Spinal surgeons who remove bone next to the spinal cord need a steady machine to hold and guide the cutter along a planned path. We need a spinal surgery robot on two carts: one with a robotic arm, a bone cutter and a screen, the other with a tracking camera. The cutter is a saline-cooled ultrasonic handpiece.

We are a small medical device firm and build each system to a hospital's order. Staff wheel the carts in, set up beside the operating table and clear the room afterwards. Our own engineer services the system on site.

The arm works under a sterile drape. Everything beyond the drape is steam sterilised. Saline will be spilt on the carts, and they are wiped with disinfectant. If power fails, staff must be able to free the arm and roll the cart away without a computer.

We have an assembly and test hall and a small machine shop. Our suppliers cover electronics, rubber, forging, casting, sheet metal, machining, gears, plastics, printing, welding and coating.

| Need | Target or limit |
|---|---|
| Volume | 60 systems a year |
| Supply | 230 V, 1,500 W |
| Payload beside the tool | 5 kg, anywhere in reach |
| Reach, base axis to last wrist axis | at least 800 mm |
| Mass, both carts | at most 300 kg |
| Door to pass, each cart | 1,000 mm clear |
| Free height under the table's edge | 200 mm |
| Camera lens height, set by hand | 1,550 to 1,750 mm |
| Cart free to roll, mains off | within 10 s |
| Stability, including push test | IEC 60601-1 |
| Insulation toward patient | type BF, 1,500 V |
| Arm's tool face | ISO 9409-1-50-4-M6 |
| Screen mount | VESA 100 |
| Handpiece | 22 mm body, 54 × 30 mm flange, two screws 42 mm apart |

**Design reasoning**

**1. Three cases set the sizes**

- The arm is level at full reach with the tool and 5 kg.
- The mains has failed with the blade in the patient.
- Somebody leans on the light camera cart.

**2. Two joint sizes for six axes**

Links of 418 and 398 mm and a last wrist offset of 98 mm give 914 mm of reach. With estimated link masses, the shoulder (J2) carries (7.3 × 0.914 + 3 × 0.87 + 3 × 0.72 + 10.5 × 0.21) kg m × 9.81 = 134 N m. With the tool turned outward, the first wrist joint (J4) takes about 12 N m.

| | J1 to J3 | J4 to J6 |
|---|---|---|
| Motor × 100 × 80% | 1.4 N m gives 112 | 0.25 N m gives 20 |
| Reducer, rated / peak | 67 / 150 N m | 7.8 / 28 N m |
| Brake × 100 | 200 N m | 40 N m |

One size throughout would simplify stock. But a large reducer weighs 1.95 kg against 0.58, and three of them at the wrist add 1.37 × 9.81 × (0.816 + 0.816 + 0.914) = 34 N m. J2 would then see 168 N m, above its peak.

Planetary gears lose too: 3 arc minutes of play moves the wrist 0.8 mm at 914 mm. I take hollow strain-wave units with crossed roller bearings.

The upper arm is a 6061 tube, Ø86, bored to 80 at its ends. There 134 N m gives 134,000 / 15,700 = 8.5 MPa. Three times that at the pin holes is 26 MPa, against about 95 in fatigue for 6061-T6, so the tube is strong enough.

**3. Wires inside, sterile lead outside**

A tube through each joint turns with the output and shields the wires from the fast motor shaft. Its bore is 15 mm in the large joints, for up to eight 1.5 mm leads, and 8 mm in the small ones, for up to four. Power, data and brake release run from board to board.

The handpiece's lead and hose are changed for each operation, so they clip to the outside of the arm. The price is that each joint must stay within a quarter turn of its working position.

**4. An insulating disc carries the tool**

A 12 mm phenolic laminate disc separates the earthed arm from the cutter. No metal passes through it: the sensor's screw heads end 4.8 mm short of its lower face, and the knob screw ends 4 mm short of its upper one.

The end effector goes on through the drape with two pins at unlike radii, so it fits one way only. One captive knob screw holds it.

**5. The robot cart stands on jacks**

Braked castors alone are simpler. But a tread that yields 0.5 mm over the 540 mm wheelbase moves a shoulder 1,220 mm up by 0.5 / 540 × 1,220 = 1.1 mm. Four 1,500 N electric jacks give 6,000 N, against 2,760 N for the weight of both carts at 281 kg.

The front castors sit on two toes that reach 98 mm ahead of the cabinet and are 144 mm high, so they pass under the table. The 19 mm steel bottom plate puts about 53 kg low down. The frame is 40 × 40 × 3 mm steel tube welded to it.

A release battery retracts the jacks at 6 mm/s. Through a selector it also frees one arm brake at a time, with no processor involved.

**6. The camera hangs on a hand-set boom**

A telescopic mast would meet the height, but the lens would stay above the cart, and the cart would have to move whenever staff blocked the view. The boom reaches 215 + 285 cos 24° + 102 = 577 mm from the pole.

Its five pivots hold by disc springs on a friction washer, at about 5.8 N m per 1,000 N. The tilt has 1,060 N, so 6.1 N m, against 1.7 from the camera's weight. A 120 N gas spring takes most of the lift's load.

A cast iron base and a steel weight inside it keep the cart down. Castors close to the cabinet, 0.175 m out, would save floor space and 17 kg of iron. But that cart would right itself with only 60 × 9.81 × (0.175 − 0.028) = 87 N m and tip at 87 / 1.33 = 65 N on the pole's top, where the push test asks 88 N at up to 1.5 m. So the base has broad legs that carry the castors 0.29 m out from the pole to each side, front and rear. At an estimated 77 kg, with castors trailed inward, it rights itself with 77 × 9.81 × (0.29 − 0.028) = 198 N m. The boom, held level and swung to that side, takes 1.45 kg m × 9.81 = 14 N m of this.

**7. Saline runs off outside the panels**

The tray hood's skirt laps the panels by about 14 mm, and a drip strip carries that edge round the rear deck. Foam gaskets seal the pedestal, the joint caps and the pump.

**8. Stop without dropping the arm**

The stop button cuts the cutter's supply at once. The drives hold the arm for 0.3 s while the brakes close, and then the 48 V opens.

**Making, at 60 systems a year**

- Joint housings, elbow and handle straps: A356, sand cast, which asks for draft. Housings and elbow get 2 mm of stock where they are milled.
- Joint caps: ABS, injection moulded, 180 of each size a year. Walls are 2.5 and 2 mm, with tapered pillars.
- Flanges, shafts, motor housings and pedestal: turned, so that seats share one axis. Output flanges are 7075, shafts C45.
- Boom links, tool bracket and tool holder: milled from 6061, the knuckle from 7075.
- Panels: 2.66 mm 5052 sheet, laser cut. Only the front one is rolled.
- Tray hood and camera cart's top cover: thermoformed ABS, with sloping sides for release. Cabinet shells and door are cut sheet, bent hot to single curves.
- Door pull, aiming grip and pivot cap: sintered PA12, with no tool to make.
- Bought: reducers, motors, brakes, encoders, force sensor, handpiece, camera, screen, castors, jacks and electrical units.

**Assembly and service**

1. Build each gear, motor and bearing as a cartridge, and lower it into its housing.
2. Weld the frames. Fit castors, jacks and electrical units.
3. Fit arm plate, front panel, hood, deck, left panel, screen and rear panel.
4. Bolt on the pedestal with J1, J2 and the upper arm. Add the other joints and links outward, feeding the wires through, and close the caps last.
5. Fit sensor, insulating disc and end effector.
6. Plug in the arm from the open right side, and hang that panel.
7. Build the camera column, close its cabinet, slide the cover down the pole and add the boom.

A drive board comes out under its cap without losing the joint's zero, because the encoder bracket has its own screws. A worn joint is exchanged whole.

**Check against the brief**

- Volume: processes suit 60 a year; not costed.
- Supply: the 48 V supply, computer and generator are rated 1,000 + 200 + 150 = 1,350 W behind a 1,500 VA transformer. Three units in a row lose more than the 150 W left, so the controller has to cap the arm's current near the planned 12 A (576 W). Starting is to be tested.
- Payload: missed as a lasting load at full reach. 134 N m is above J2's rated 67 and the motor's 112, but under the 150 peak, so short, slow moves only. Each 100 mm that the load's centre lies beyond 914 mm adds 4.9 N m. J4's 12 N m is likewise over its rated 7.8. J5 reaches 7.8 too once the 7.3 kg are centred 0.109 m from its axis, 20 mm past the flange. The large joints need a reducer rated above 134 N m and a motor above 134 / 80 = 1.7 N m, the small ones a reducer rated above 12. The extra weight of J3 to J6 and a load centred further out raise these figures, so both sizes have to be set together.
- Reach: met, 914 mm against 800.
- Mass: not shown. Estimates are 247 to 281 kg, so the larger joints may add 19 kg at most; their mass has to be worked out, then all weighed.
- Door: met, both under 1,000 mm. The robot cart is about 845 mm from screen edge to a castor swung out, with the arm pointing forward. The camera cart is about 2 × (290 + 100) = 780 mm over its castors swung out, with its boom in line.
- Table: met, 144 mm on the castors and 154 mm with the jacks fully out, under 200.
- Lens height: met, about 1,485 to 1,800 mm for 1,550 to 1,750.
- Rolling free: met with the castor brakes off, 40 mm / 6 mm/s = 6.7 s of the 10 for the full stroke. With the brakes set, the time is to be tested.
- Freeing the arm: met by design, but a second person must bear its weight. Should that person slip, the arm drops on the patient, so the lead that frees a brake also switches on the lower transistors of that drive board's bridge, without its processor: they short the motor's windings and let the joint sink slowly. Its speed, and the push it takes to move by hand, are to be tested.
- Stability, robot cart: on its jacks at full stretch it rights itself with an estimated 400 N m toward the patient and 250 sideways. The push test takes up to 150 N × 1.5 m = 225 N m, too close sideways for an estimate: the sum has to be redone with the larger joints, and the jacks set wider if it falls short; to be tested, and on its castors too.
- Stability, camera cart: push test not shown, with 6% in hand on estimated masses. It asks 15% of the cart's weight, 113 N, at up to 1.5 m, which the boom reaches: 113 × 1.5 = 170 N m. With the boom swung to that side, the cart rights itself with 198 − 14 = 184 N m. Without the boom, its centre of weight lies about 5 mm behind the pole, which leaves 77 × 9.81 × (0.262 − 0.005) − 14 = 180 N m toward the rear. The margin is small, so it is to be tested, and the castors moved out if weighing uses it up. A 10° slope is met: it allows a centre of weight up to 180 / (77 × 9.81 × tan 10°) = 1.35 m high, and only the boom lies above that.
- Insulation: 4 mm creepage; the 1,500 V test is to be done.
- Tool face, screen mount and handpiece: met, with four M6 on a 50 mm circle, holes 100 × 100 mm apart, and a 22 mm bore between two threads 42 mm apart.
- Spills and sterilising: to be tested.
- Disinfectant: open. Some kinds craze stressed ABS, so caps, hood and shells need a trial with the hospital's own, or another plastic.
- Cutting accuracy: no figure was set; to be measured with the camera. Joint travel is limited in software only, which fails once a brake is freed by hand: the joints need hard stops before release.

The model below still lacks the larger joints and their hard stops. Both hold up its release: 5 kg was asked for anywhere in reach, and a joint freed by hand has nothing else to end its travel.

design.py (build123d, millimetres) builds the pieces and their assembly, and ends with product, the parts list, where each made piece names the folder of its shop programs. Its other words: bodies: what moves as one, the first standing still; joins: how the copies of a body hold; joints: a tree, each at 0 in the pose drawn; stops: copies that meet at the end of a range; loops: pins that close a linkage; couples: gears, screws, belts and cables; cables: drawn only; order: each copy with the way it comes from, and how far; show: about six seconds of the product at work; beside: lies by the product; yearly: how many are made in a year; spec: the ratings, loads, sizes and flows of such a product; drives: what moves each axis; tools: tool points with their payload. Part 1 of 5:

FILE: design.py
"""Spinal surgery robot: a cart with a six-axis arm, bone cutter and screen, and a cart with the tracking camera."""
from collections import defaultdict
from math import asin, cos, degrees, hypot, radians, sin, tan
from types import SimpleNamespace as Sizes

from build123d import *


X, Y, Z = Vector(1, 0, 0), Vector(0, 1, 0), Vector(0, 0, 1)
PITCH = {2: 0.4, 2.5: 0.45, 3: 0.5, 4: 0.7, 5: 0.8, 6: 1.0, 8: 1.25, 12: 1.75, 20: 1.5}
CLEAR = {2: 2.4, 2.5: 2.9, 3: 3.4, 4: 4.5, 5: 5.5, 6: 6.6, 8: 9.0}
HEAD = {2: 3.8, 2.5: 4.5, 3: 5.5, 4: 7.0, 5: 8.5, 6: 10.0, 8: 13.0}
KEY = {2: 1.5, 2.5: 2, 3: 2.5, 4: 3, 5: 4, 6: 5, 8: 6}
SUNK_HEAD = 2.24  # ISO 10642, in diameters
SLIP, BOND, TIGHT, LOCATE = 0.05, 0.1, 0.01, 0.02  # on diameter: pilots, bonded seats, bearing seats, the loose end of a dowel
LEAD = -0.5  # lead-in chamfer
DOWEL_RUN = 1  # by which a dowel's slot is longer than it is wide
RELIEF = 0.3  # by which a shouldered spigot stops short of its socket's floor
EDGE_BREAK = 0.3  # on the cut edges that a hand meets, of pieces too large for the tumbler

SHOULDER_Z, BASE_HEIGHT, UPPER_ARM, FOREARM, WRIST_OFFSET, FLANGE_REACH = 1220, 96, 418, 398, 122, 89
LEAN, DROOP, TOOL_TILT = 15, 14.5, 3
CAP_SLANT, CAP_LAP, JOINT_GAP, CAST_STOCK, LEAD_ANGLE = 17, 2.6, 0.5, 2, 16
BOARD_ANGLES, BOARD_T, SPACER = (42, 138, 222, 318), 1.6, 6
READER = Sizes(deep=8, wide=16, high=3.5, gap=0.3, screws=10, seat=1.5, peg=2, peg_h=1.5, pegs=((2, -2), (6, 2)))
CUP = Sizes(pilot=1.5, screws=(80, 180, 280), sunk=5, dowel_at=250)
CUP_DOWEL = Sizes(d=2, length=8, seat=5)
RING_T, BRACKET_T, BRAKE_SLOT, BUS_WIRE = 3, 6, 9, 1.5
CAP_GASKET = Sizes(t=2, w=3, gap=1.4)


def joint_sizes(**given):
    """A joint's z runs along its axis toward the cap, from the axis of the branch, which points along x."""
    j = Sizes(**given)
    j.gear_z = j.gear_out - j.out
    j.seat_z = j.gear_z + j.can_flange
    j.input_z = j.gear_z + j.gear_depth + 6
    j.rotor_top = j.stack_z + j.stack + 2
    j.brake_z = j.wall_z + j.bearing[2] + 2
    j.cup_z, j.cup_bore = j.brake_z - CUP.pilot, j.brake_d + 1
    j.plate_top = j.plate_z + BRACKET_T
    j.board_z = j.plate_top + SPACER
    j.spigot_z = -j.out - j.socket
    j.mouth = j.gear_d + 1
    j.band_wall = round(j.band[1] + 0.0045 * j.neck, 1)
    j.cap_rim, j.cap_blend = j.seam + 0.4, 0.6 * j.cap_wall
    j.rim_z = j.cap_rim - CAP_GASKET.gap
    j.slot_r, j.slot_z = j.stator / 2 - j.rim - 3, j.stack_z + j.stack + 1
    j.cap_seat = j.plate_top + j.cap_screw - 4.5
    j.lane = (j.can_d + j.d - 2 * j.wall) / 4
    return j


# Flange, output face, bolt circles and bore of the reducers are those of the stock hollow-shaft units SHF-25-100-2SH and SHF-14-100-2SH.
LARGE = joint_sizes(
    name="Large", d=118, neck=116, out=66, branch=70, top=72, seam=44, cap_d=113, cap_wall=2.5, cap_pcd=92, cap_screw=20, band=(10.5, 1.2),
    wall=4.5, spigot=104, socket=11, m=4, ring_n=16, ring_screw=12, seat_t=12, seal=(101, 5),
    gear_d=110, gear_t=9, gear_pcd=102, gear_n=12, gear_screw=20, gear_body=90, gear_depth=27.5, gear_out=21, gear_bore=29, gear_shaft=35,
    out_d=85, out_pcd=77, out_n=16, out_screw=12, in_d=42, in_pcd=35.5, small_m=3, in_screw=25,
    stator=85, stator_bore=63, rotor_bore=51, stack=13, stack_z=-6, winding=5.5, rim=2.2, can_d=94, can_flange=4, wall_z=15,
    bearing=(25, 37, 7), tube_bearing=(17, 26, 5), shaft_bore=20, tube_bore=15, brake_d=70, brake_h=16, brake_pcd=61, brake_screw=20, flat=0.8,
    ring_d=38, ring_bore=23, plate_z=46, plate_d=100, cup_d=88, board_d=102, board_pcd=80, cup_screw=30, lead_slot=16, pairs=3, phase=(1.5, 2), rated=67, peak=150, speed=144)
SMALL = joint_sizes(
    name="Small", d=80, neck=77, out=50, branch=48, top=56, seam=32, cap_d=77, cap_wall=2, cap_pcd=63, cap_screw=16, band=(7.7, 1.0),
    wall=3.7, spigot=68, socket=8, m=3, ring_n=8, ring_screw=10, seat_t=9, seal=(64, 4),
    gear_d=70, gear_t=7, gear_pcd=64, gear_n=8, gear_screw=16, gear_body=54, gear_depth=18, gear_out=19, gear_bore=14, gear_shaft=18,
    out_d=50, out_pcd=44, out_n=8, out_screw=10, in_d=27, in_pcd=21, small_m=2.5, in_screw=16,
    stator=50, stator_bore=35, rotor_bore=26, stack=8, stack_z=-4, winding=4, rim=1.6, can_d=58, can_flange=3, wall_z=10,
    bearing=(15, 24, 5), tube_bearing=(10, 19, 5), shaft_bore=12, tube_bore=8, brake_d=45, brake_h=12, brake_pcd=38, brake_screw=16, flat=0.6,
    ring_d=24, ring_bore=14, plate_z=35, plate_d=70, cup_d=58, board_d=68, board_pcd=52.5, cup_screw=25, lead_slot=12, pairs=1, phase=(1.3, 1), rated=7.8, peak=28, speed=180)
GEAR_RATIO = 100
ARM_OFFSET = LARGE.branch + LARGE.out
FOREARM_OFFSET = WRIST_OFFSET - SMALL.branch - SMALL.out
ELBOW = Sizes(rise=LARGE.branch - FOREARM_OFFSET, run=72, end_d=71, collar=12, wall=5)
UPPER_TUBE = Sizes(d=86, wall=3.5, seat=80, lap=25, flare=28, joint=LARGE, pin_side=-1)
FORE_TUBE = Sizes(d=68, wall=3.5, seat=62, lap=22, flare=18, joint=SMALL, pin_side=1)
LINK_PIN, STERILE_LEAD = Sizes(d=3, length=6), 4
UPPER_TUBE.length = UPPER_ARM - 2 * (LARGE.branch + UPPER_TUBE.flare)
FORE_TUBE.length = FOREARM - ELBOW.run - SMALL.branch - FORE_TUBE.flare
BASE, BASE_DOWEL = Sizes(d=150, pcd=132, t=24), Sizes(d=8, length=20, seat=12)
BASE_EARTH = Pos(0, 51, -BASE_HEIGHT) * Rot(0, 0, 90) * Rot(180, 0, 0)

# ---- Tool, measured from the middle of the flange face
FLANGE = Sizes(d=SMALL.neck, pcd=50, recess=31.5, pin=6, floor=12)  # ISO 9409-1-50-4-M6
FLANGE_STEP, FLANGE_MARK = Sizes(z=21, deep=0.5), Sizes(d=2, z=28, angle=-160)
ADAPTER = Sizes(boss=72, boss_h=12, h=20)
SENSOR = Sizes(d=88, h=11, pcd=76, tool_pcd=40, bore=12,
               hub=54, hub_h=1, sunk=4.5, thread=8.5, well=7)
INSULATOR = Sizes(h=12,
                  sunk=7, well=8.5, nut=9, nut_flange=(16, 2), nut_sunk=6.5, bush=(8, 6), pins=((0, 33), (0, -30)))
COUPLING_PIN, KNOB = Sizes(d=6, h=7, point=2.5, land=1.6), Sizes(m=6, length=16, neck=4.6, thread=7.5)
INSULATOR_Z = -ADAPTER.h - SENSOR.h
BRACKET_Z, TOOL_PLATE = INSULATOR_Z - INSULATOR.h, 8
CUTTER = Sizes(x=52, y=-66, d=22, top=46, nose=-118, sleeve_end=-247, neck=12, blade=4, seams=(-12, 0),
               bare=20, blade_t=0.8, flange=(54, 30, 3), screws=42, key=(14, -10))
CUTTER.tip = CUTTER.sleeve_end - CUTTER.bare
DOWEL, SMALL_DOWEL = Sizes(d=4, length=10, seat=6), Sizes(d=3, length=10, seat=7)
HOLDER = Sizes(h=16, front=-88, left=24, back=-46, side=(100, -5), splay=13, rear=15)
HOLDER_SCREWS = [(74, -56), (84, -28)]
HOLDER_DOWELS = [(35, -53), (81, -42)]
UPRIGHT = Sizes(x=54, y=-36, w=24, t=12, h=88)
FRAME = Sizes(w=122, h=110, post=24, bar=23, t=3.04, screws=24, x=44)
TARGET = Sizes(d=20, t=0.8, stud=4, stud_h=2.8, across=99, up=84)
FRONT_TARGETS = [(u * TARGET.across / 2, v * TARGET.up / 2) for u in (-1, 1) for v in (-1, 1)]  # the lower right one's chequer is turned by a quarter, which tells up from down
SIDE_TARGETS = [(-51, 44), (-51, -34), (51, 12), (51, -44)]  # each spacing is 3.5 or more from every other on both frames
FRAME_DOWELS = [(-15, 6.5), (15, 6.5)]

# ---- Robot cart; its middle plane lies beside the arm's base
CART_X, POST_X, POST_Y, PANEL = -86, 233, (-40, 487), 2.66
TRAY = Sizes(y=50, half=(204, 175), r=60, rim=11, flank=56, low=1034, kink=-5, slope=26, wall=3)
SKIRT = Sizes(out=4, h=14, clear=0.3, end_d=100, end_off=21, end_angle=21)  # laps the panels, so that spilt fluid drips off outside them
CASTOR = Sizes(wheel=100, wide=78, tread=22, trail=28, high=125, stem=12)
TUBE, TUBE_WALL, BOTTOM_T, FRAME_TOP, ARM_PLATE_T, SHEET_T, SHELF_T, SHELF_Z = 40, 3, 19.05, 993, 15.88, 3.04, 6.35, 520
STOP = Sizes(d=22, neck=13, collar=29.5, collar_h=11, head=40, head_h=19, rise=39, travel=5, stem=18.04, panel=2, nut=29, nut_h=6, deep=47, block=(10, 38))  # 22 mm emergency stop
BUSH, CABLE_HOLE = Sizes(d=15.875, hole=16, length=TUBE - 0.6), 12
ARM_SOCKET = Sizes(y=38, m=20, stem=18, d=23, nose=22, thread=10, plug=27, end=75, opening=44)
CABLE_WAY = Sizes(w=240, d=36, x=-50, y=222)
PUSH_BAR = Sizes(z=930, t=16, h=31, edge=6, length=500, gap=32, post=24)
BOTTOM_TOP, PLATE_TOP = CASTOR.high + BOTTOM_T, FRAME_TOP + ARM_PLATE_T
CART_W, CART_REAR = 2 * (POST_X + TUBE / 2 + PANEL), POST_Y[1] + TUBE / 2 + PANEL
POST_H, MID_RAIL_Y = FRAME_TOP - TUBE - BOTTOM_TOP, 150
CART_FRONT = TRAY.y - TRAY.half[1] - TRAY.flank + SKIRT.out
PANEL_SCREW_Z, PANEL_SCREW_OFF, RAIL_SCREW_X = (220, 560, 900), 10, (-180, 180)
EDGE_SCREWS = Sizes(y=(140, 310), x=(-80, 80), z=(CASTOR.high + 10, FRAME_TOP - TUBE / 2))  # along the lower and upper edges of side and rear panels
SEAM, PANEL_STUD = Sizes(gap=3, seal=3.6), Sizes(m=5, length=12, z=300, side=90, front=120, rear=-30, deck=(-100, 420))
CART_CASTORS, TOE = [(x, y) for x in (-210, 210) for y in (-240, 300)], Sizes(w=85, y=-275)
JACKS = [Pos(side * x, y) * Rot(0, 0, side * turn) for x, y, turn in ((190, -118, 40), (195, 425, 0)) for side in (-1, 1)]  # one in each corner of the cabinet
JACK = Sizes(d=52, h=190, ram=25, screws=72, stroke=40, spare=10)
PEDESTAL = Sizes(d=175, foot=212, foot_t=10,
                 bore=150, shelf=16, shelf_bore=114, land=205, foot_pcd=190, pcd=162.5)
TRAY_GASKET, DECK_GAP, HOOD_SCREWS = Sizes(t=3, gap=2, bore=PEDESTAL.land + 1), 3, [(-150, -92), (150, 120)]
STOP_AT, LAMP_AT = (-POST_X, 396), (-POST_X, 320)
UNITS = {  # width, depth, height, x, y, on the shelf
    "Release battery": (200, 70, 120, 0, 90, False), "Isolation transformer": (170, 170, 120, 0, -40, False), "Backup supply": (330, 170, 220, 0, 220, False),
    "Safety contactor": (60, 90, 110, 85, 370, False), "Fuse box": (90, 70, 70, -40, 360, False), "Jack relay": (50, 70, 60, -155, 352, False),
    "Arm controller": (230, 170, 140, -70, 110, True), "Computer": (230, 180, 90, -70, 340, True),
    "Power supply": (70, 220, 125, 140, 110, True), "Ultrasonic generator": (90, 190, 150, 140, 345, True)}
REAR = Sizes(inlet=(-130, 260), sockets=[(60, 260), (130, 260), (-150, 740)], fan=(0, 800), fan_size=120, fan_screws=105)  # sockets: camera, pedal, data
SWITCHES = {"Main switch": (-150, 840), "Release selector": (110, 840), "Release button": (170, 840), "Reset button": (110, 780), "Jack button": (170, 780)}
SWITCH = Sizes(d=22, hole=22.3, body=42, deep=45)  # IEC 60947-5-1, 22 mm
PUMP, CUTTER_SOCKET_AT = Sizes(at=(150, 860), motor=38, deep=60, screws=66, plate=80, head=(50, 56, 36), gasket=2, gap=1.4), (60, 880)  # in the right panel
SCREEN = Sizes(w=510, h=311, t=36, z=1457, bezel=16, vesa=100, reach=34, plate=6.35, swing=(-15, 5))
SCREEN_POLE = Sizes(d=36, wall=8, play=0.4, off=30, y=351, foot=710, top=1413, screws=(735, 825), cable=780, bracket_top=855, bracket_mid=635, nose=26)
SCREEN_LEAD = Sizes(d=4, outlet=SCREEN_POLE.top - 60, clip=(100, -75), socket=(100, -30))
FLAT_CLIP = Sizes(w=16, h=10, seat=6)

# ---- Camera cart, about the axis of its pole; its front is -y
CAMERA_CART = Pos(1790, -332, 0) * Rot(0, 0, -85.5)
CABINET = Sizes(apex=179, front_r=235, front_angle=42, flat=4, corner_r=50, foot=200, top=800, seam=42, wall=3)
LEGS = Sizes(x=290, y=(-290, 290), w=68, inner=141, top=165, wall=8, blend=5)  # x and y of the castors, far enough out for the push test with the boom swung to that side
LEGS.wide, LEGS.middle = LEGS.x + LEGS.w / 2 - LEGS.inner, (LEGS.x + LEGS.w / 2 + LEGS.inner) / 2
BASE_ROOF = 12
BULKHEAD_T, BULKHEAD_Z, BULKHEAD_BOLTS = 9.53, (200, 550, 745), [(x, y) for x in (-90, 90) for y in (-80, 80)]
DOOR = Sizes(frame=41.5, leaf=38, opening=35, low=203, high=606, border=12, pull=(130, 48), pull_depth=26)
HINGE, CATCH = Sizes(z=(300, 500), length=45, leaf=10, out=3, swing=180), Sizes(d=20, h=6, strike=2)
POLE = Sizes(w=60, d=40, wall=3, top=1330, boss=50, boss_h=36, screws=(1300, 1318), cable=(680, 1265))
COVER = Sizes(low=784, skirt=834, shoulder=869, top=878, wall=3)
HANDLE_SCREWS = [(56, 260), (58, 480), (64, 620)]
HANDLE_ANCHOR = (58, BULKHEAD_Z[1] + BULKHEAD_T / 2)  # takes the push into the frame
PIVOT = Sizes(d=8, m=6, shoulder=25, thread=11, washer=40, t=1, pin=8, pin_hole=7.98, pin_seat=12, pin_r=14, slot=8, grip=16, shim=1.2, spring_d=16)
PIVOT.stack = PIVOT.shoulder - PIVOT.t - PIVOT.grip - PIVOT.shim
BOOM = Sizes(w=44, h=38, reach=215, rise=51, lift_z=55, link=285, link_h=42, link_t=30, cheek=13, head=(102, -44), mouth=(36, 30, 14), slot=(18, 7, 4), slot_at=(24, 15))
STRUT = Sizes(foot=(34, 11), head=(220, 8), lug=(22, 20, 9), stud=12, ball=10, tube=15, rod=6, length=256, stroke=80)  # gas spring under the upper link
BOOM_POSE = {"boom swing": (-3, (-120, 120)), "boom elbow": (0, (-120, 120)), "boom lift": (24, (-10, 70)), "camera tilt": (24, (-10, 70)), "camera pan": (31, (-32, 32))}
CAMERA = Sizes(w=268, h=66, d=150, ahead=24, lens=188, screws=(40, 52), plate=15)
CAMERA_LEAD = Sizes(d=5, lower=((70, 30), (150, 52)), lean=15, upper=(100, 150))  # its clips on both links
GRIP = Sizes(x=36, stem=12, drop=30, bend_r=24, angle=22, d=26, length=150)


# ---- Features that many pieces share

HOLE_TABLE = []  # each drilled hole, as a drawing's hole table lists it


def at(x, y, z, way=Z):
    return Plane((x, y, z), z_dir=way).location


def ring(pcd, count, z, way=Z, start=0):
    return [Rot(0, 0, start + 360 * k / count) * at(pcd / 2, 0, z, way) for k in range(count)]


def radial(d, count, z):
    return ring(d, count, z, X)


def outline(points):
    """A sketch through (x, y); a third number rounds that corner, or chamfers it if negative."""
    with BuildSketch() as sketch:
        corners = [p[:2] for p in points]
        area = sum(a[0] * b[1] - a[1] * b[0] for a, b in zip(corners, corners[1:] + corners[:1]))
        Polygon(*corners[::1 if area > 0 else -1], align=None)
        for x, y, size in (p for p in points if len(p) == 3):
            corner = sketch.vertices().sort_by_distance((x, y, 0))[0]
            fillet(corner, size) if size > 0 else chamfer(corner, -size)
    return sketch.sketch


def oblong(w, h, r=0, x=0, y=0):
    with BuildSketch() as sketch:
        with Locations((x, y)):
            if 2 * r == min(w, h):
                SlotOverall(max(w, h), min(w, h), rotation=90 * (h > w))
            elif r:
                RectangleRounded(w, h, r)
            else:
                Rectangle(w, h)
    return sketch.sketch


def disc(d, *centres):
    with BuildSketch() as sketch:
        with Locations(*(centres or [(0, 0)])):
            Circle(d / 2)
    return sketch.sketch


def pad(sketch, low, high, plane=Plane.XY, mode=Mode.ADD, taper=0):
    extrude(plane.offset(low) * sketch, high - low, dir=plane.z_dir, taper=taper, mode=mode)


def pocket(sketch, low, high, plane=Plane.XY):
    pad(sketch, low, high, plane, Mode.SUBTRACT)


def turned(profile, place=Location(), mode=Mode.ADD):
    """Revolves a profile of (diameter, z, corner)."""
    revolve(place * (Plane.XZ * outline([(p[0] / 2, *p[1:]) for p in profile])), Axis(place), mode=mode)


def sleeve(outer, inner, low, high, place=Location(), mode=Mode.ADD):
    turned([(inner, low), (outer, low), (outer, high), (inner, high)], place, mode)


def drill(places, d, depth, kind="drill", sink=0, counter=None, core=0, stop=False):
    """Holes down the z of each place. sink: countersink diameter; counter: counterbore diameter and depth; core: depth of the drill under a blind tap or reamer; stop: the drill runs to a stop, and no deeper."""
    mouth = [(sink, 0), (d, (d - sink) / 2)] if sink else [(counter[0], 0), (counter[0], -counter[1]), (d, -counter[1])] if counter else [(d, 0)]
    pilot = d - (PITCH[d] if kind == "tap" else 0.2)
    end = [(pilot, -depth), (pilot, -core), (0, -core)] if core else [(0, -depth)]
    with BuildPart(mode=Mode.PRIVATE) as cutter:
        turned([(0, 0), *mouth, (d, -depth), *end])
    with Locations(*places):
        add(cutter.part, mode=Mode.SUBTRACT)
    HOLE_TABLE.extend(Sizes(at=p.position, way=Plane(p).z_dir, d=d, depth=depth, kind=kind, sink=sink, counter=counter, core=core, stop=stop) for p in places)


def tap(places, m, depth, blind=False):
    drill(places, m, depth, "tap", core=blind * (depth + 3 * PITCH[m]))


def screw_holes(places, m, depth, sunk=False, counter=0):
    drill(places, CLEAR[m], depth, sink=sunk * SUNK_HEAD * m, counter=(HEAD[m] + 0.5, counter) if counter else None)


def dowel_holes(places, dowel, depth, tight, blind=False):
    drill(places, dowel.d - TIGHT if tight else dowel.d + LOCATE, depth, "ream", core=blind * (depth + 2))


def dowel_seats(pair, dowel, depth, blind=False):
    """A round hole, and a slot that points at it: two dowels go in although their pitch is out by half the run."""
    hole, slot = pair
    wide, plane = dowel.d + LOCATE, Plane(slot.position, x_dir=hole.position - slot.position, z_dir=Plane(slot).z_dir)
    dowel_holes([hole], dowel, depth, tight=False, blind=blind)
    dowel_slot(plane, wide, depth)


def dowel_slot(plane, wide, depth):
    pocket(oblong(wide + DOWEL_RUN, wide, wide / 2), -depth, 0, plane)
    HOLE_TABLE.append(Sizes(at=plane.origin, way=plane.z_dir, d=wide + DOWEL_RUN, depth=depth, kind="slot", along=plane.x_dir, sink=0, counter=None, core=0))


def course(start, heading, legs, inset=0):
    """Edges of a path that turns left: a number is a straight, (radius, angle) a bend. inset shifts it to the left."""
    way = X.rotate(Axis.Z, heading)
    here, edges = Vector(*start) + Z.cross(way) * inset, []
    for leg in legs:
        if isinstance(leg, tuple):
            centre = here + Z.cross(way) * (leg[0] - inset)
            edges.append(Edge.make_three_point_arc(*(centre + (here - centre).rotate(Axis.Z, leg[1] * k / 2) for k in range(3))))
            way = way.rotate(Axis.Z, leg[1])
        else:
            edges.append(Edge.make_line(here, here + way * leg))
        here = edges[-1] @ 1
    return edges


def bent_section(start, heading, legs, t):
    outer, inner = course(start, heading, legs), course(start, heading, legs, t)
    return Face(Wire([*outer, *inner, Edge.make_line(outer[0] @ 0, inner[0] @ 0), Edge.make_line(outer[-1] @ 1, inner[-1] @ 1)]))


def closed_spline(points, pieces=8):
    n = len(points)
    curve = Edge.make_spline(list(points), periodic=True, parameters=list(range(n + 1))).geom_adaptor()
    spans = [range(k * n // pieces, (k + 1) * n // pieces + 1) for k in range(pieces)]
    return [Edge.make_spline([points[i % n] for i in s], [Vector(curve.DN(i, 1)) for i in (s[0], s[-1])], parameters=list(s), scale=False) for s in spans]


def draped(profiles, blends, inset):
    """A solid under a formed skin. Each profile runs from the flat middle to the rim, one for each station round the piece; blends round its corners."""
    rows = []
    for k, profile in enumerate(profiles):
        before, after, row = profiles[k - 1], profiles[(k + 1) % len(profiles)], []
        for i, blend in enumerate(blends, 1):
            corner, along = profile[i], after[i] - before[i]
            come, go = (corner - profile[i - 1]).normalized(), (profile[i + 1] - corner).normalized()
            for s in (0, 0.25, 0.5, 0.75, 1):
                normal = (come * (1 - s) + go * s).cross(along).normalized()
                row.append(corner - come * blend * (1 - s) ** 2 + go * blend * s * s - normal * inset)
        rows.append(row + [profile[-1] - (after[-1] - before[-1]).cross(Z).normalized() * inset])
    rings = [closed_spline(points) for points in zip(*rows)]
    faces = [Face(Wire(rings[0])), Face(Wire(rings[-1]))]
    for i in range(0, len(rings) - 1, 5):
        faces += [*Shell.make_loft([Wire(edges) for edges in rings[i:i + 5]]).faces(), *map(Face.make_surface_from_curves, rings[i + 4], rings[i + 5])]
    return Solid(Shell(faces))


# ---- Joints

def slanted_rim(d, z, slant):
    """Where a plane that rises toward the branch cuts a barrel."""
    return Face(Wire([Edge.make_ellipse(d / 2 / cos(radians(slant)), d / 2, Plane(Pos(0, 0, z) * Rot(0, -slant, 0)))]))


def level_rim(d, z):
    return Face(Wire.make_circle(d / 2, Plane.XY.offset(z)))


def rim_face(j):
    return Pos(0, 0, j.rim_z) * Rot(0, -CAP_SLANT, 0)


def branch_face(j):
    return Plane((j.branch, 0, 0), x_dir=Z, z_dir=X).location


def ring_screws(j):
    return radial(j.neck - 2 * j.band[1], j.ring_n, -j.socket / 2)


def board_posts(j, z):
    return [Rot(0, 0, a) * at(j.board_pcd / 2, 0, z) for a in BOARD_ANGLES]


def cup_screws(j, z):
    return [Rot(0, 0, a) * at(j.board_pcd / 2, 0, z) for a in CUP.screws]


def cup_dowel(j, z):
    return Rot(0, 0, CUP.dowel_at) * Pos(j.board_pcd / 2, 0, z)


def reader_places(j):
    """The motor's reader hangs under the bracket's plate, the output's stands on it."""
    face = Pos(j.ring_d / 2 + READER.gap, 0, 0)
    return Rot(0, 0, -LEAD_ANGLE) * Pos(0, 0, j.plate_z) * face * Rot(180, 0, 0), Rot(0, 0, 90) * Pos(0, 0, j.plate_top) * face


def reader_screws(z):
    return [at(READER.deep / 2, side * READER.screws / 2, z) for side in (-1, 1)]


def socket(j, face):
    """The bore for a spigot, its ring of countersunk screws and the step for the band that hides them"""
    turned([(0, 0), (j.spigot + 1, 0), (j.spigot, -0.5), (j.spigot, -j.socket), (0, -j.socket)], face, Mode.SUBTRACT)
    sleeve(j.neck + 1, j.neck - 2 * j.band[1], -j.band[0], 0, face, Mode.SUBTRACT)
    drill([face * p for p in radial(j.neck, j.ring_n, -j.socket / 2)], CLEAR[j.m], (j.neck - j.spigot) / 2 + 1, sink=SUNK_HEAD * j.m + 0.4 + 2 * j.band[1])


def housing_skin(j):
    """Barrel, slanted waist and branch."""
    waist = -0.68 * j.out
    with BuildPart() as skin:
        pad(disc(j.d), -j.out, j.top)
        split(bisect_by=Plane(Pos(0, 0, waist) * Rot(0, CAP_SLANT - 4, 0)), keep=Keep.TOP)
        loft([level_rim(j.neck, JOINT_GAP - j.out), slanted_rim(j.d, waist, 4 - CAP_SLANT)], ruled=True)
        for draft in (-1.2, 1.2):
            split(bisect_by=Plane(Pos(0, 0, j.seam + CAST_STOCK) * Rot(0, -CAP_SLANT, 0) * Rot(draft, 0, 0)), keep=Keep.BOTTOM)
        pad(disc(j.neck), -j.branch, 0, Plane(branch_face(j)))
    return skin.part


def housing_core(j):
    """The cast hollow: the barrel with its seat ring, and the cable way from the branch"""
    room, ring_top, way = j.d - 2 * j.wall, j.seat_z + j.seat_t, j.spigot - 2 * CAST_STOCK
    mouth, throat = j.mouth - 2 * CAST_STOCK, j.can_d - 2 * CAST_STOCK
    with BuildPart() as core:
        pad(disc(way), 0, j.branch, Plane.YZ)
        split(bisect_by=Plane.XY.offset(ring_top + 3), keep=Keep.TOP)
        pad(disc(way), j.branch - j.socket - 1, j.branch + 5, Plane.YZ)
        turned([(0, -j.out - 5), (mouth, -j.out - 5), (mouth, j.seat_z - CAST_STOCK, 2), (throat, j.seat_z - CAST_STOCK), (throat, ring_top), (room, ring_top, 2), (room, j.top), (0, j.top)])
    return core.part


def joint_housing(j):
    with BuildPart() as housing:
        add(housing_skin(j))
        add(housing_core(j), mode=Mode.SUBTRACT)
        split(bisect_by=Plane(rim_face(j)), keep=Keep.BOTTOM)  # faced for the cap's gasket
        end = JOINT_GAP - j.out
        turned([(0, end), (j.mouth + 1, end), (j.mouth, end + 0.5), (j.mouth, j.seat_z), (j.can_d, j.seat_z), (j.can_d, j.seat_z + j.seat_t + 1), (0, j.seat_z + j.seat_t + 1)], mode=Mode.SUBTRACT)
        tap(ring(j.gear_pcd, j.gear_n, j.seat_z, -Z), j.m, j.seat_t)
        socket(j, branch_face(j))
    return housing.part


def make_large_housing():
    return joint_housing(LARGE)


def make_small_housing():
    return joint_housing(SMALL)


def cap_hollow(j):
    with BuildPart() as hollow:
        loft([slanted_rim(j.d + 1 - 2 * j.cap_wall, j.cap_rim - 1, CAP_SLANT), level_rim(j.cap_d - 2 * j.cap_wall, j.top - j.cap_wall)], ruled=True)
        fillet(hollow.faces().sort_by(Axis.Z)[-1].edges(), j.cap_blend)
        loft([slanted_rim(j.d + 0.9, j.cap_rim - CAP_LAP - 2, CAP_SLANT), slanted_rim(j.d + 0.7, j.cap_rim, CAP_SLANT)], ruled=True)
    return hollow.part


def joint_cap(j, ribbed):
    """Its beaded skirt laps the housing's rim; three pillars stand on the encoder bracket."""
    rim, roof, bead = j.cap_rim, j.top - j.cap_wall, j.d + 3.4
    pillars = ring(j.cap_pcd, 3, j.top, start=60)
    with BuildPart() as cap:
        loft([slanted_rim(bead, rim - CAP_LAP, CAP_SLANT), slanted_rim(bead - 0.2, rim + 1, CAP_SLANT), slanted_rim(j.d + 1, rim + 3, CAP_SLANT), level_rim(j.cap_d, j.top)], ruled=True)
        fillet(cap.faces().sort_by(Axis.Z)[-1].edges(), j.cap_wall)
        add(cap_hollow(j), mode=Mode.SUBTRACT)
        pad(disc(8, *[(p.position.X, p.position.Y) for p in pillars]), j.plate_top, roof + 0.5, taper=-1)
        for place in pillars:
            turned([(0, 0), (6.2, 0), (6, j.cap_seat - j.top), (CLEAR[3], j.cap_seat - j.top), (4, j.plate_top - j.top), (0, j.plate_top - j.top)], place, Mode.SUBTRACT)
        if ribbed:
            with BuildSketch(Plane.XY.offset(j.top)):
                with GridLocations(5, 1, 15, 1):
                    Rectangle(2, j.cap_d)
                Circle(j.cap_pcd / 2 - 6, mode=Mode.INTERSECT)
                RectangleRounded(25, 46, 6, mode=Mode.SUBTRACT)
        else:  # a sunk round field with an oblong land across it
            with BuildSketch(Plane.XY.offset(j.top)):
                Circle(j.cap_pcd / 2 - 5)
                RectangleRounded(42, 15, 4, mode=Mode.SUBTRACT)
        extrude(amount=-0.6 if ribbed else -0.3, mode=Mode.SUBTRACT)
    return cap.part


def make_large_cap():
    return joint_cap(LARGE, True)


def make_small_cap():
    return joint_cap(SMALL, False)


def cap_gasket(j):
    """Closed-cell foam on the housing's rim, drawn free; the cap squeezes it by a third"""
    with BuildPart() as gasket:
        with BuildSketch():
            for r, mode in ((j.d / 2 - 0.2, Mode.ADD), (j.d / 2 - 0.2 - CAP_GASKET.w, Mode.SUBTRACT)):
                Ellipse(r / cos(radians(CAP_SLANT)), r, mode=mode)
        extrude(amount=CAP_GASKET.t)
    return gasket.part


def make_large_cap_gasket():
    return cap_gasket(LARGE)


def make_small_cap_gasket():
    return cap_gasket(SMALL)


def motor_lead_z(j):
    return j.stack_z + j.stack + j.winding / 2


def motor_housing(j):
    """Gear, stator and rear bearing sit in three bores in line, and a boss on its back pilots the encoder bracket"""
    stack_top, step, outer = j.stack_z + j.stack, j.gear_z + j.gear_depth + 1, j.bearing[1]
    with BuildPart() as can:
        turned([(j.gear_body + SLIP, j.gear_z, LEAD), (j.gear_d, j.gear_z), (j.gear_d, j.seat_z, LEAD), (j.can_d - SLIP, j.seat_z), (j.can_d - SLIP, j.cup_z, LEAD),
                (j.cup_bore - SLIP, j.cup_z), (j.cup_bore - SLIP, j.brake_z, -0.3), (outer - 3, j.brake_z), (outer - 3, j.brake_z - 2), (outer, j.brake_z - 2), (outer, j.wall_z, LEAD), (j.stator - 1.6, j.wall_z), (j.stator - 1.6, stack_top),
                (j.stator + SLIP, stack_top), (j.stator + SLIP, step, LEAD), (j.gear_body + SLIP, step)])
        screw_holes(ring(j.gear_pcd, j.gear_n, j.gear_z, -Z), j.m, j.can_flange)
        tap(ring(j.brake_pcd, 3, j.brake_z, start=60), j.small_m, j.brake_z - j.wall_z)
        blind, back = j is SMALL, j.cup_z - j.wall_z
        tap(cup_screws(j, j.cup_z), j.small_m, 6 if blind else back, blind)
        drill([cup_dowel(j, j.cup_z)], CUP_DOWEL.d, CUP_DOWEL.seat if blind else back, "ream", core=blind * (CUP_DOWEL.seat + 2))
        # Open to the rear: the sleeved leads stand up in this slot, inside the can's diameter, while it passes the housing's pilot bore.
        pocket(Rot(0, 0, LEAD_ANGLE) * oblong(20, j.lead_slot, 3.5, j.slot_r + 10), j.slot_z, j.brake_z)
    return can.part


def make_large_motor_housing():
    return motor_housing(LARGE)


def make_small_motor_housing():
    return motor_housing(SMALL)


def motor_shaft(j):
    """Piloted on the gear's input; carries rotor, bearing, brake hub and encoder ring"""
    collar, seat, tail, end = j.rotor_bore + 5, j.rotor_bore - SLIP, j.bearing[0] + TIGHT, j.plate_z - 1
    ring_seat = j.ring_bore - SLIP
    with BuildPart() as shaft:
        turned([(j.in_d + 0.02, j.input_z - 3, -0.3), (collar, j.input_z - 3), (collar, j.stack_z - 2), (seat, j.stack_z - 2), (seat, j.rotor_top, -0.2), (j.bearing[0] + 1.2, j.rotor_top),
                (j.bearing[0] + 1.2, j.wall_z), (tail, j.wall_z), (tail, end - RING_T, -0.2), (ring_seat, end - RING_T), (ring_seat, end, -0.3),
                (j.shaft_bore, end), (j.shaft_bore, j.input_z), (j.in_d + 0.02, j.input_z)])
        pocket(oblong(4, tail, x=j.bearing[0] / 2 - j.flat + 2), j.brake_z, end)  # drives the brake's hub
        screw_holes(ring(j.in_pcd, 6, j.input_z, -Z), j.small_m, j.rotor_top - j.input_z)
    return shaft.part


def make_large_motor_shaft():
    return motor_shaft(LARGE)


def make_small_motor_shaft():
    return motor_shaft(SMALL)


def encoder_bracket(j):
    """A cup over the brake that carries the tube's bearing, both readers, the board and the cap. Its pilot and the readers' pegs keep their gap within 0.1,
    and a dowel clocks it; it has screws of its own, so that a change of board leaves the joint's zero alone"""
    outer, seat = j.tube_bearing[1], j.plate_top - j.tube_bearing[2]
    through_plate = lambda places: [at((reader * p).position.X, (reader * p).position.Y, j.plate_top) for reader in reader_places(j) for p in places]
    with BuildPart() as bracket:
        turned([(j.cup_bore, j.cup_z, -0.3), (j.cup_d, j.cup_z), (j.cup_d, j.plate_z), (j.plate_d, j.plate_z), (j.plate_d, j.plate_top, LEAD), (outer, j.plate_top, -0.3),
                (outer, seat), (outer - 2, seat), (outer - 2, j.plate_z), (j.cup_bore, j.plate_z)])
        pocket(oblong(20, j.plate_d, x=j.cup_d / 2 + 10.2), j.plate_z - 1, j.plate_top)  # the wires pass this flat
        screw_holes(cup_screws(j, j.plate_top), j.small_m, j.plate_top - j.cup_z, counter=CUP.sunk)
        dowel_slot(Plane(cup_dowel(j, j.cup_z) * Rot(180, 0, 0)), CUP_DOWEL.d + LOCATE, CUP_DOWEL.length - CUP_DOWEL.seat + 0.5)
        tap(board_posts(j, j.plate_top), j.small_m, 10, blind=True)
        tap(ring(j.cap_pcd, 3, j.plate_top, start=60), 3, BRACKET_T)
        tap(through_plate(reader_screws(0)), 2, BRACKET_T)
        drill(through_plate([Pos(*p) for p in READER.pegs]), READER.peg, BRACKET_T, "ream")
        pocket(Rot(0, 0, -LEAD_ANGLE) * oblong(j.cup_d, BRAKE_SLOT, x=j.cup_d / 2), j.cup_z, j.plate_z - 1)  # open at the rim, so that it comes down over the brake's leads
    return bracket.part


def make_large_encoder_bracket():
    return encoder_bracket(LARGE)


def make_small_encoder_bracket():
    return encoder_bracket(SMALL)


def flange_crown(j):
    """The side toward the gear: the seal's land, the pilot on the output and the tube's bore."""
    land = j.seal[1] + 1 - j.out
    return [(j.seal[0], -j.out), (j.seal[0], land, LEAD), (j.gear_body + 3, land), (j.gear_body + 3, 1.2 - j.out), (j.out_d + SLIP, 1.2 - j.out, -0.3), (j.out_d + SLIP, -j.out), (j.tube_bearing[0], -j.out)]


def output_screws(j, z):
    """They stand between the radial screws of the next link."""
    return ring(j.out_pcd, j.out_n, z, -Z, 180 / j.out_n)


def output_holes(j, face):
    screw_holes(output_screws(j, face), j.m, -j.out - face, counter=j.spigot_z + j.m - face)


def output_flange(j):
    with BuildPart() as flange:
        turned([(j.tube_bearing[0], j.spigot_z, LEAD), (j.spigot - SLIP, j.spigot_z, LEAD), (j.spigot - SLIP, -j.out), *flange_crown(j)])
        output_holes(j, j.spigot_z)
        tap(radial(j.spigot, j.ring_n, -j.out - j.socket / 2), j.m, j.ring_screw - 2, blind=True)
    return flange.part


def make_large_output_flange():
    return output_flange(LARGE)


def make_small_output_flange():
    return output_flange(SMALL)


def cable_tube(j):
    """Turns with the output, shields the wires from the motor shaft and carries the output encoder's ring"""
    d, seat, end = j.tube_bearing[0], j.plate_top - j.tube_bearing[2], j.plate_top + 0.5 + RING_T
    with BuildPart() as tube:
        turned([(j.tube_bore, j.spigot_z + 1, -0.3), (d - SLIP, j.spigot_z + 1, -0.3), (d - SLIP, -j.out), (d + 1, -j.out), (d + 1, seat), (d + TIGHT, seat), (d + TIGHT, end, -0.3), (j.tube_bore, end, -0.3)])
    return tube.part


def make_large_cable_tube():
    return cable_tube(LARGE)


def make_small_cable_tube():
    return cable_tube(SMALL)


def board_edge(j):
    return j.cup_d / 2 - 2


def drive_board(j):
    with BuildPart() as board:
        with BuildSketch():
            Circle(j.board_d / 2)
            Circle(j.tube_bore / 2 + 1, mode=Mode.SUBTRACT)
            with Locations((board_edge(j) + 10, 0)):
                Rectangle(20, j.board_d, mode=Mode.SUBTRACT)
            with PolarLocations(j.cap_pcd / 2 + 5, 3, start_angle=60):
                SlotCenterToCenter(10, 9.4, mode=Mode.SUBTRACT)
            with Locations(*board_posts(j, 0)):
                Circle(j.small_m / 2 + 0.1, mode=Mode.SUBTRACT)
        extrude(amount=BOARD_T)
    return board.part


def make_large_drive_board():
    return drive_board(LARGE)


def make_small_drive_board():
    return drive_board(SMALL)


def joint_band(j, marked):
    """Its bore is 1% under its seat; it is stretched on."""
    with BuildPart() as band:
        sleeve(j.neck, j.neck - 2 * j.band_wall, -j.band[0], 0)
        if marked:
            drill(radial(j.neck, j.ring_n, -j.socket / 2)[:1], 6, 3)
    return band.part


def make_large_band():
    return joint_band(LARGE, True)


def make_small_band():
    return joint_band(SMALL, False)


# ---- Links

def make_base_bracket():
    j, face = LARGE, -BASE_HEIGHT
    with BuildPart() as base:
        turned([(j.tube_bearing[0], j.spigot_z, LEAD), (90, j.spigot_z), (90, face, LEAD), (BASE.d - 0.2, face, -1), (BASE.d - 0.2, face + BASE.t, LEAD), (j.mouth, face + BASE.t), (j.mouth, -j.out, LEAD), *flange_crown(j)])
        output_holes(j, j.spigot_z)
        tap(ring(BASE.pcd, 4, face, -Z, 45), 8, 16, blind=True)
        dowel_seats(ring(BASE.pcd, 2, face, -Z), BASE_DOWEL, 9, blind=True)
        tap([BASE_EARTH], 5, 11, blind=True)
    return base.part


def link_pin(d, z, side):
    """A spring pin clocks each bonded end to its tube, so that the joints' axes lie parallel"""
    return at(side * d / 2, 0, z, X * side)


def tube_pins(t):
    return [link_pin(t.d, z, t.pin_side) for z in (t.lap / 2, t.length - t.lap / 2)]


def tube_end(t):
    """Its shoulder alone seats on the housing; the spigot centres it."""
    j, bore = t.joint, t.seat - 8
    wide, nose = max(j.spigot - 4.5 * j.m, bore + 1), RELIEF - j.socket
    with BuildPart() as end:
        turned([(wide, nose, LEAD), (j.spigot - SLIP, nose, LEAD), (j.spigot - SLIP, 0), (j.neck, 0, -0.3), (j.neck, 0.4 * t.flare, 0.6 * t.flare), (t.d + 1, t.flare), (t.seat - BOND, t.flare),
                (t.seat - BOND, t.flare + t.lap, -1), (bore, t.flare + t.lap, LEAD), (bore, t.flare - 2), (wide, 0.4 * t.flare)])
        tap(radial(j.spigot, j.ring_n, -j.socket / 2), j.m, (j.spigot - wide) / 2 + 0.5)
        drill([link_pin(t.seat, t.flare + t.lap / 2, t.pin_side)], LINK_PIN.d, LINK_PIN.length)
    return end.part


def make_upper_arm_end():
    return tube_end(UPPER_TUBE)


def make_forearm_end():
    return tube_end(FORE_TUBE)


def arm_tube(t):
    bore, lap = t.d - 2 * t.wall, t.lap + 1
    with BuildPart() as tube:
        turned([(t.seat, 0, LEAD), (t.d, 0), (t.d, t.length), (t.seat, t.length, LEAD), (t.seat, t.length - lap), (bore, t.length - lap - 1), (bore, lap + 1), (t.seat, lap)])
        drill(tube_pins(t), LINK_PIN.d, LINK_PIN.length)
    return tube.part


def make_upper_arm_tube():
    return arm_tube(UPPER_TUBE)


def make_forearm_tube():
    return arm_tube(FORE_TUBE)


def elbow_bend(start_d, end_d, sag):
    """Round sections that fan about the crook, from the socket to the forearm."""
    sections = []
    for k in range(4):
        s, a = k / 3, radians(30 * k)
        crook = Vector(start_d / 2 + (ELBOW.run - start_d / 2) * s, 0, -ELBOW.collar + (ELBOW.collar - ELBOW.rise + end_d / 2) * s - sag * sin(2 * a))
        back = Vector(ELBOW.run - (ELBOW.run + start_d / 2) * cos(a), 0, -ELBOW.collar - (ELBOW.rise + end_d / 2 - ELBOW.collar) * sin(a))
        sections.append(Face(Wire.make_circle((crook - back).length / 2, Plane((crook + back) / 2, x_dir=crook - back, z_dir=Y.cross(crook - back)))))
    return sections


ELBOW_END = Plane((ELBOW.run, 0, -ELBOW.rise), x_dir=Z, z_dir=X)


def elbow_skin():
    with BuildPart() as skin:
        pad(disc(LARGE.neck), -ELBOW.collar, 0)
        loft(elbow_bend(LARGE.neck, ELBOW.end_d, 2))
    return skin.part


def elbow_core():
    mouth, bore = LARGE.spigot - 2 * CAST_STOCK, FORE_TUBE.seat - 8
    with BuildPart() as core:
        pad(disc(mouth), -ELBOW.collar, 5)
        loft(elbow_bend(mouth, bore, ELBOW.wall))
        pad(disc(bore), 0, FORE_TUBE.lap + 5, ELBOW_END)
    return core.part


def make_elbow():
    with BuildPart() as elbow:
        add(elbow_skin())
        turned([(0, 0), (FORE_TUBE.seat - BOND, 0), (FORE_TUBE.seat - BOND, FORE_TUBE.lap, LEAD), (0, FORE_TUBE.lap)], ELBOW_END.location)
        add(elbow_core(), mode=Mode.SUBTRACT)
        socket(LARGE, Location())
        drill([ELBOW_END.location * link_pin(FORE_TUBE.seat, FORE_TUBE.lap / 2, -FORE_TUBE.pin_side)], LINK_PIN.d, LINK_PIN.length)
    return elbow.part


def make_tool_flange():
    high, nose = FLANGE_REACH - SMALL.out, FLANGE.d - 2 * FLANGE_STEP.deep
    with BuildPart() as flange:
        turned([(SENSOR.bore, 6), (FLANGE.recess, 6), (FLANGE.recess, 0, LEAD), (nose, 0, -1), (nose, FLANGE_STEP.z), (FLANGE.d, FLANGE_STEP.z + FLANGE_STEP.deep), (FLANGE.d, high),
                (SMALL.spigot - 4, high), (SMALL.spigot - 4, FLANGE.floor), (SENSOR.bore, FLANGE.floor)])
        socket(SMALL, Pos(0, 0, high))
        tap(ring(FLANGE.pcd, 4, 0, -Z, 45), 6, FLANGE.floor)
        drill(ring(FLANGE.pcd, 1, 0, -Z), FLANGE.pin, FLANGE.floor, "ream")
        drill(ring(FLANGE.d, 1, FLANGE_MARK.z, X, FLANGE_MARK.angle), FLANGE_MARK.d, 1.5, stop=True)  # index mark
    return flange.part


# ---- Tool

def sensor_dowels(z, way=Z):
    return ring(SENSOR.tool_pcd, 2, z, way, 90)


def make_sensor_adapter():
    with BuildPart() as adapter:
        turned([(SENSOR.bore, -ADAPTER.h), (SENSOR.d, -ADAPTER.h, LEAD), (SENSOR.d, -ADAPTER.boss_h, -1), (ADAPTER.boss, -ADAPTER.boss_h), (ADAPTER.boss, 0, -1),
                (FLANGE.recess - SLIP, 0), (FLANGE.recess - SLIP, 4, LEAD), (SENSOR.bore, 4)])
        with BuildSketch():
            with PolarLocations(SENSOR.pcd / 2 + 3, 6, start_angle=30):
                SlotCenterToCenter(8, 10)
        extrude(amount=-ADAPTER.boss_h, mode=Mode.SUBTRACT)
        screw_holes(ring(FLANGE.pcd, 4, -ADAPTER.h, -Z, 45), 6, ADAPTER.h, counter=10)
        tap(ring(SENSOR.pcd, 6, -ADAPTER.h, -Z, 30), 4, ADAPTER.h - ADAPTER.boss_h)
        drill(ring(FLANGE.pcd, 1, -ADAPTER.h, -Z), FLANGE.pin + LOCATE, ADAPTER.h, "ream")
        dowel_holes(sensor_dowels(-ADAPTER.h, -Z), DOWEL, DOWEL.seat, tight=True, blind=True)
    return adapter.part


def insulator_screws(z):
    return ring(SENSOR.tool_pcd, 4, z, -Z, 45)


def coupling_pins(z, way=Z):
    """At unlike radii, so that the end effector goes on one way only."""
    return [at(*p, z, way) for p in INSULATOR.pins]


def make_insulating_adapter():
    """Glass-fabric laminate that parts the floating, sterile end effector from the earthed, draped arm. No metal passes through it: the sensor's screws end 4.8 short of its lower face,
    nut and knob screw 4 short of its upper, and dowels and bushes sit in blind holes (IEC 60601-1, type BF: 4 of creepage, 1500 V)."""
    i = INSULATOR
    with BuildPart() as adapter:
        turned([(i.nut, -i.h), (SENSOR.d, -i.h, -1), (SENSOR.d, 0, LEAD), (i.nut_flange[0] + 1, 0, LEAD), (i.nut_flange[0] + 1, -i.nut_sunk), (i.nut, -i.nut_sunk, -0.3)])
        drill(insulator_screws(-i.h), CLEAR[4], i.h, counter=(i.well, i.sunk))
        dowel_holes(sensor_dowels(0), DOWEL, DOWEL.seat, tight=True, blind=True)
        drill(coupling_pins(-i.h, -Z), *i.bush, "ream", core=COUPLING_PIN.h + 0.5)
    return adapter.part


def upright_screws(z, way):
    return [at(UPRIGHT.x + side * 7, UPRIGHT.y, z, way) for side in (-1, 1)]


def make_tool_bracket():
    """Base of the end effector, which is autoclaved whole. Two pointed pins and a captive knob screw pass the punched patch of the arm's drape, and clamp it against the insulating adapter."""
    with BuildPart() as bracket:
        with BuildSketch() as plan:
            Circle(SENSOR.d / 2 - 2)
            add(outline([(0, 0), (32, -82, 5), (82, -82, 5), (92, -18, 5)]))
            fillet([v for v in plan.vertices() if abs(hypot(v.X, v.Y) - SENSOR.d / 2 + 2) < 0.01 and v.Y < -1], 9)
        extrude(amount=-TOOL_PLATE)
        tap([Location()], KNOB.m, TOOL_PLATE)  # keeps the knob screw, whose neck turns freely in it
        screw_holes([at(*p, 0) for p in HOLDER_SCREWS], 5, TOOL_PLATE)
        screw_holes(upright_screws(0, Z), 4, TOOL_PLATE)
        drill([at(CUTTER.x, CUTTER.y, 0)], CUTTER.d + 1, TOOL_PLATE)
        dowel_holes(coupling_pins(0) + [at(*p, 0) for p in HOLDER_DOWELS], DOWEL, TOOL_PLATE, tight=True)
    return bracket.part


def frame_seats():
    """The holder's two faces for target frames: toward the table, and toward the camera."""
    side = X.rotate(Axis.Z, -HOLDER.splay)
    return [Plane((FRAME.x, HOLDER.front, HOLDER.h / 2 - 3), x_dir=X, z_dir=-Y).location, Plane((*HOLDER.side, HOLDER.h / 2 - 3), x_dir=Z.cross(side), z_dir=side).location]


def frame_screws(z):
    return [at(side * FRAME.screws / 2, 0, z) for side in (-1, 1)]


def frame_dowels(z):
    return [at(*p, z) for p in FRAME_DOWELS]


CUTTER_SEAT = Pos(CUTTER.x, CUTTER.y, HOLDER.h)


def cutter_screws(z):
    return [at(side * CUTTER.screws / 2, 0, z) for side in (-1, 1)]


def make_tool_holder():
    """The bore centres the handpiece, the top face sets its depth and lean, and a pin the blade's direction."""
    side = lambda y: HOLDER.side[0] + (y - HOLDER.side[1]) * tan(radians(HOLDER.splay))
    with BuildPart() as holder:
        pad(outline([(HOLDER.left, HOLDER.front, 1), (side(HOLDER.front), HOLDER.front, 3), (side(HOLDER.rear), HOLDER.rear, 3), (84, HOLDER.rear, 3), (70, HOLDER.back, 7), (HOLDER.left, HOLDER.back, 3)]), 0, HOLDER.h)
        drill([CUTTER_SEAT], CUTTER.d, HOLDER.h, "ream")
        tap([at(*p, HOLDER.h) for p in HOLDER_SCREWS], 5, HOLDER.h)
        tap([seat * p for seat in frame_seats() for p in frame_screws(0)], 3, 7, blind=True)
        drill([seat * p for seat in frame_seats() for p in frame_dowels(0)], SMALL_DOWEL.d - TIGHT, SMALL_DOWEL.seat + 1, "ream", stop=True)
        dowel_holes([CUTTER_SEAT * Pos(*CUTTER.key)], SMALL_DOWEL, SMALL_DOWEL.seat, tight=True, blind=True)
        dowel_seats([at(*p, 0, -Z) for p in HOLDER_DOWELS], DOWEL, DOWEL.length - DOWEL.seat + 0.5, blind=True)
        tap([CUTTER_SEAT * p for p in cutter_screws(0)], 4, 11, blind=True)
    return holder.part

def make_tool_upright():
    with BuildPart() as upright:
        pad(oblong(UPRIGHT.w, UPRIGHT.h, 1.5, UPRIGHT.x, UPRIGHT.h / 2), -UPRIGHT.y - UPRIGHT.t / 2, -UPRIGHT.y + UPRIGHT.t / 2, Plane.XZ)
        tap(upright_screws(0, -Z), 4, 12, blind=True)
    return upright.part


RIB_FOOT, RIB_DROP = 8, 62


def make_tool_rib():
    """Stands 0.2 behind the handpiece, and backs it under a knock."""
    left, right = UPRIGHT.x - UPRIGHT.w / 2, UPRIGHT.x + UPRIGHT.w / 2
    back, front = UPRIGHT.y + UPRIGHT.t / 2, CUTTER.y + CUTTER.d / 2 + 0.2
    with BuildPart() as rib:
        pad(outline([(back, 0), (back, -30, 6), (front + 4, -RIB_DROP), (front, -RIB_DROP), (front, 0)]), left, right, Plane.YZ)
        pocket(oblong(28, RIB_DROP, 3, back, -RIB_FOOT - RIB_DROP / 2), left, right, Plane.YZ)
        screw_holes(upright_screws(0, Z), 4, RIB_FOOT)
    return rib.part


def target_frame(targets):
    with BuildPart() as frame:
        pad(oblong(FRAME.w, FRAME.h, 3), 0, FRAME.t)
        for side in (-1, 1):
            pocket(oblong(FRAME.w - 2 * FRAME.post, FRAME.h, 6, 0, side * (FRAME.h + FRAME.bar) / 2), 0, FRAME.t)
        pocket(disc(CLEAR[3], (-FRAME.screws / 2, 0), (FRAME.screws / 2, 0)), 0, FRAME.t)
        dowel_seats(frame_dowels(FRAME.t), SMALL_DOWEL, FRAME.t)
        drill([at(*p, FRAME.t) for p in targets], TARGET.stud, FRAME.t, "ream")
    return frame.part


def make_target_frame():
    return target_frame(FRONT_TARGETS)


def make_side_target_frame():
    return target_frame(SIDE_TARGETS)


def guide_sleeve_blank():
    end = CUTTER.sleeve_end - CUTTER.nose
    with BuildPart() as guide:
        turned([(8, 0), (20, 0, -1), (20, -20), (12, end, LEAD), (8, end)])
    return guide.part


def make_guide_sleeve():
    """Keeps tissue off the vibrating shank, which it must not touch, and leads the saline to the blade. Unscrews for a change of blade and for sterilising."""
    with BuildPart() as guide:
        add(guide_sleeve_blank())
        tap([Location()], CUTTER.neck, 18, blind=True)
    return guide.part


# ---- Robot cart

PEDESTAL_H = SHOULDER_Z - BASE_HEIGHT + BASE.t - PLATE_TOP - PEDESTAL.foot_t


def make_pedestal():
    seat = PEDESTAL_H - BASE.t
    with BuildPart() as pedestal:
        turned([(PEDESTAL.bore, 0, LEAD), (PEDESTAL.d, 0, LEAD), (PEDESTAL.d, PEDESTAL_H, 8), (BASE.d, PEDESTAL_H, LEAD), (BASE.d, seat), (PEDESTAL.shelf_bore, seat),
                (PEDESTAL.shelf_bore, seat - PEDESTAL.shelf), (PEDESTAL.bore, seat - PEDESTAL.shelf)])
        screw_holes(ring(BASE.pcd, 4, seat, start=45), 8, PEDESTAL.shelf)
        drill(ring(BASE.pcd, 2, seat), BASE_DOWEL.d, PEDESTAL.shelf, "ream")
        tap(ring(PEDESTAL.pcd, 6, 0, -Z), 6, 15, blind=True)
    return pedestal.part


def foot_screws(z, x=0):
    return [Pos(x, 0, 0) * p for p in ring(PEDESTAL.foot_pcd, 4, z, start=55)]


def foot_dowels(z, x=0):
    return [Pos(x, 0, 0) * p for p in ring(PEDESTAL.pcd, 2, z, start=30)]


def make_pedestal_foot():
    """Screws and dowels lie within its land, metal on metal; its lip stands clear of the hood and presses only the gasket. It closes the arm, whose socket looks down into the cabinet."""
    t, pilot, lip = PEDESTAL.foot_t, PEDESTAL.bore - 0.1, TRAY.wall + TRAY_GASKET.gap
    with BuildPart() as foot:
        turned([(0, 0), (PEDESTAL.land, 0, LEAD), (PEDESTAL.land, lip), (PEDESTAL.foot, lip), (PEDESTAL.foot, t, -1), (pilot, t), (pilot, t + 3, LEAD), (0, t + 3)])
        tap([at(0, ARM_SOCKET.y, 0, -Z)], ARM_SOCKET.m, t + 3)
        screw_holes(ring(PEDESTAL.pcd, 6, 0, -Z), 6, t, sunk=True)
        screw_holes(foot_screws(t), 6, t, sunk=True)
        dowel_seats(foot_dowels(t), BASE_DOWEL, t)
    return foot.part


def make_tray_gasket():
    """Closed-cell foam, drawn free; the foot's lip squeezes it by a third"""
    with BuildPart() as gasket:
        sleeve(PEDESTAL.foot, TRAY_GASKET.bore, 0, TRAY_GASKET.t)
    return gasket.part


def hood_body(inset=0, low=-SKIRT.h):
    """The tray in its sloping hood, over the top of the frame."""
    (a, b), r, profiles = (h - TRAY.r for h in TRAY.half), TRAY.r, []
    plan = Wire(course((-a, TRAY.y - b - r), 0, [2 * a, (r + 20, 90), 2 * b, (r + 20, 90)] * 2))
    floor = ARM_PLATE_T + TRAY.wall
    for k in range(72):
        out = (plan % (k / 72)).cross(Z)
        edge = plan @ (k / 72) - Y * 20 - out * 20
        past = edge.Y - TRAY.kink
        rim = TRAY.low - FRAME_TOP + tan(radians(TRAY.slope)) * (past + hypot(past, 12)) / 2
        eave = 0.88 * rim - 26
        steps = [(-50, floor), (-0.12 * (rim - floor), floor), (0, rim), (TRAY.rim, rim), (TRAY.flank - 0.06 * eave, eave), (TRAY.flank - 0.06 * low, low)]
        profiles.append([edge + out * u + Z * z for u, z in steps])
    return draped(profiles, (7, 6, 4, 5), inset)


SKIRT_CORNER = Vector(TRAY.half[0] - TRAY.r, TRAY.y + TRAY.half[1] - TRAY.r)
SKIRT_END = SKIRT_CORNER + (X * (TRAY.r + TRAY.flank + SKIRT.end_off)).rotate(Axis.Z, SKIRT.end_angle)  # centre of the arc in which the skirt runs out
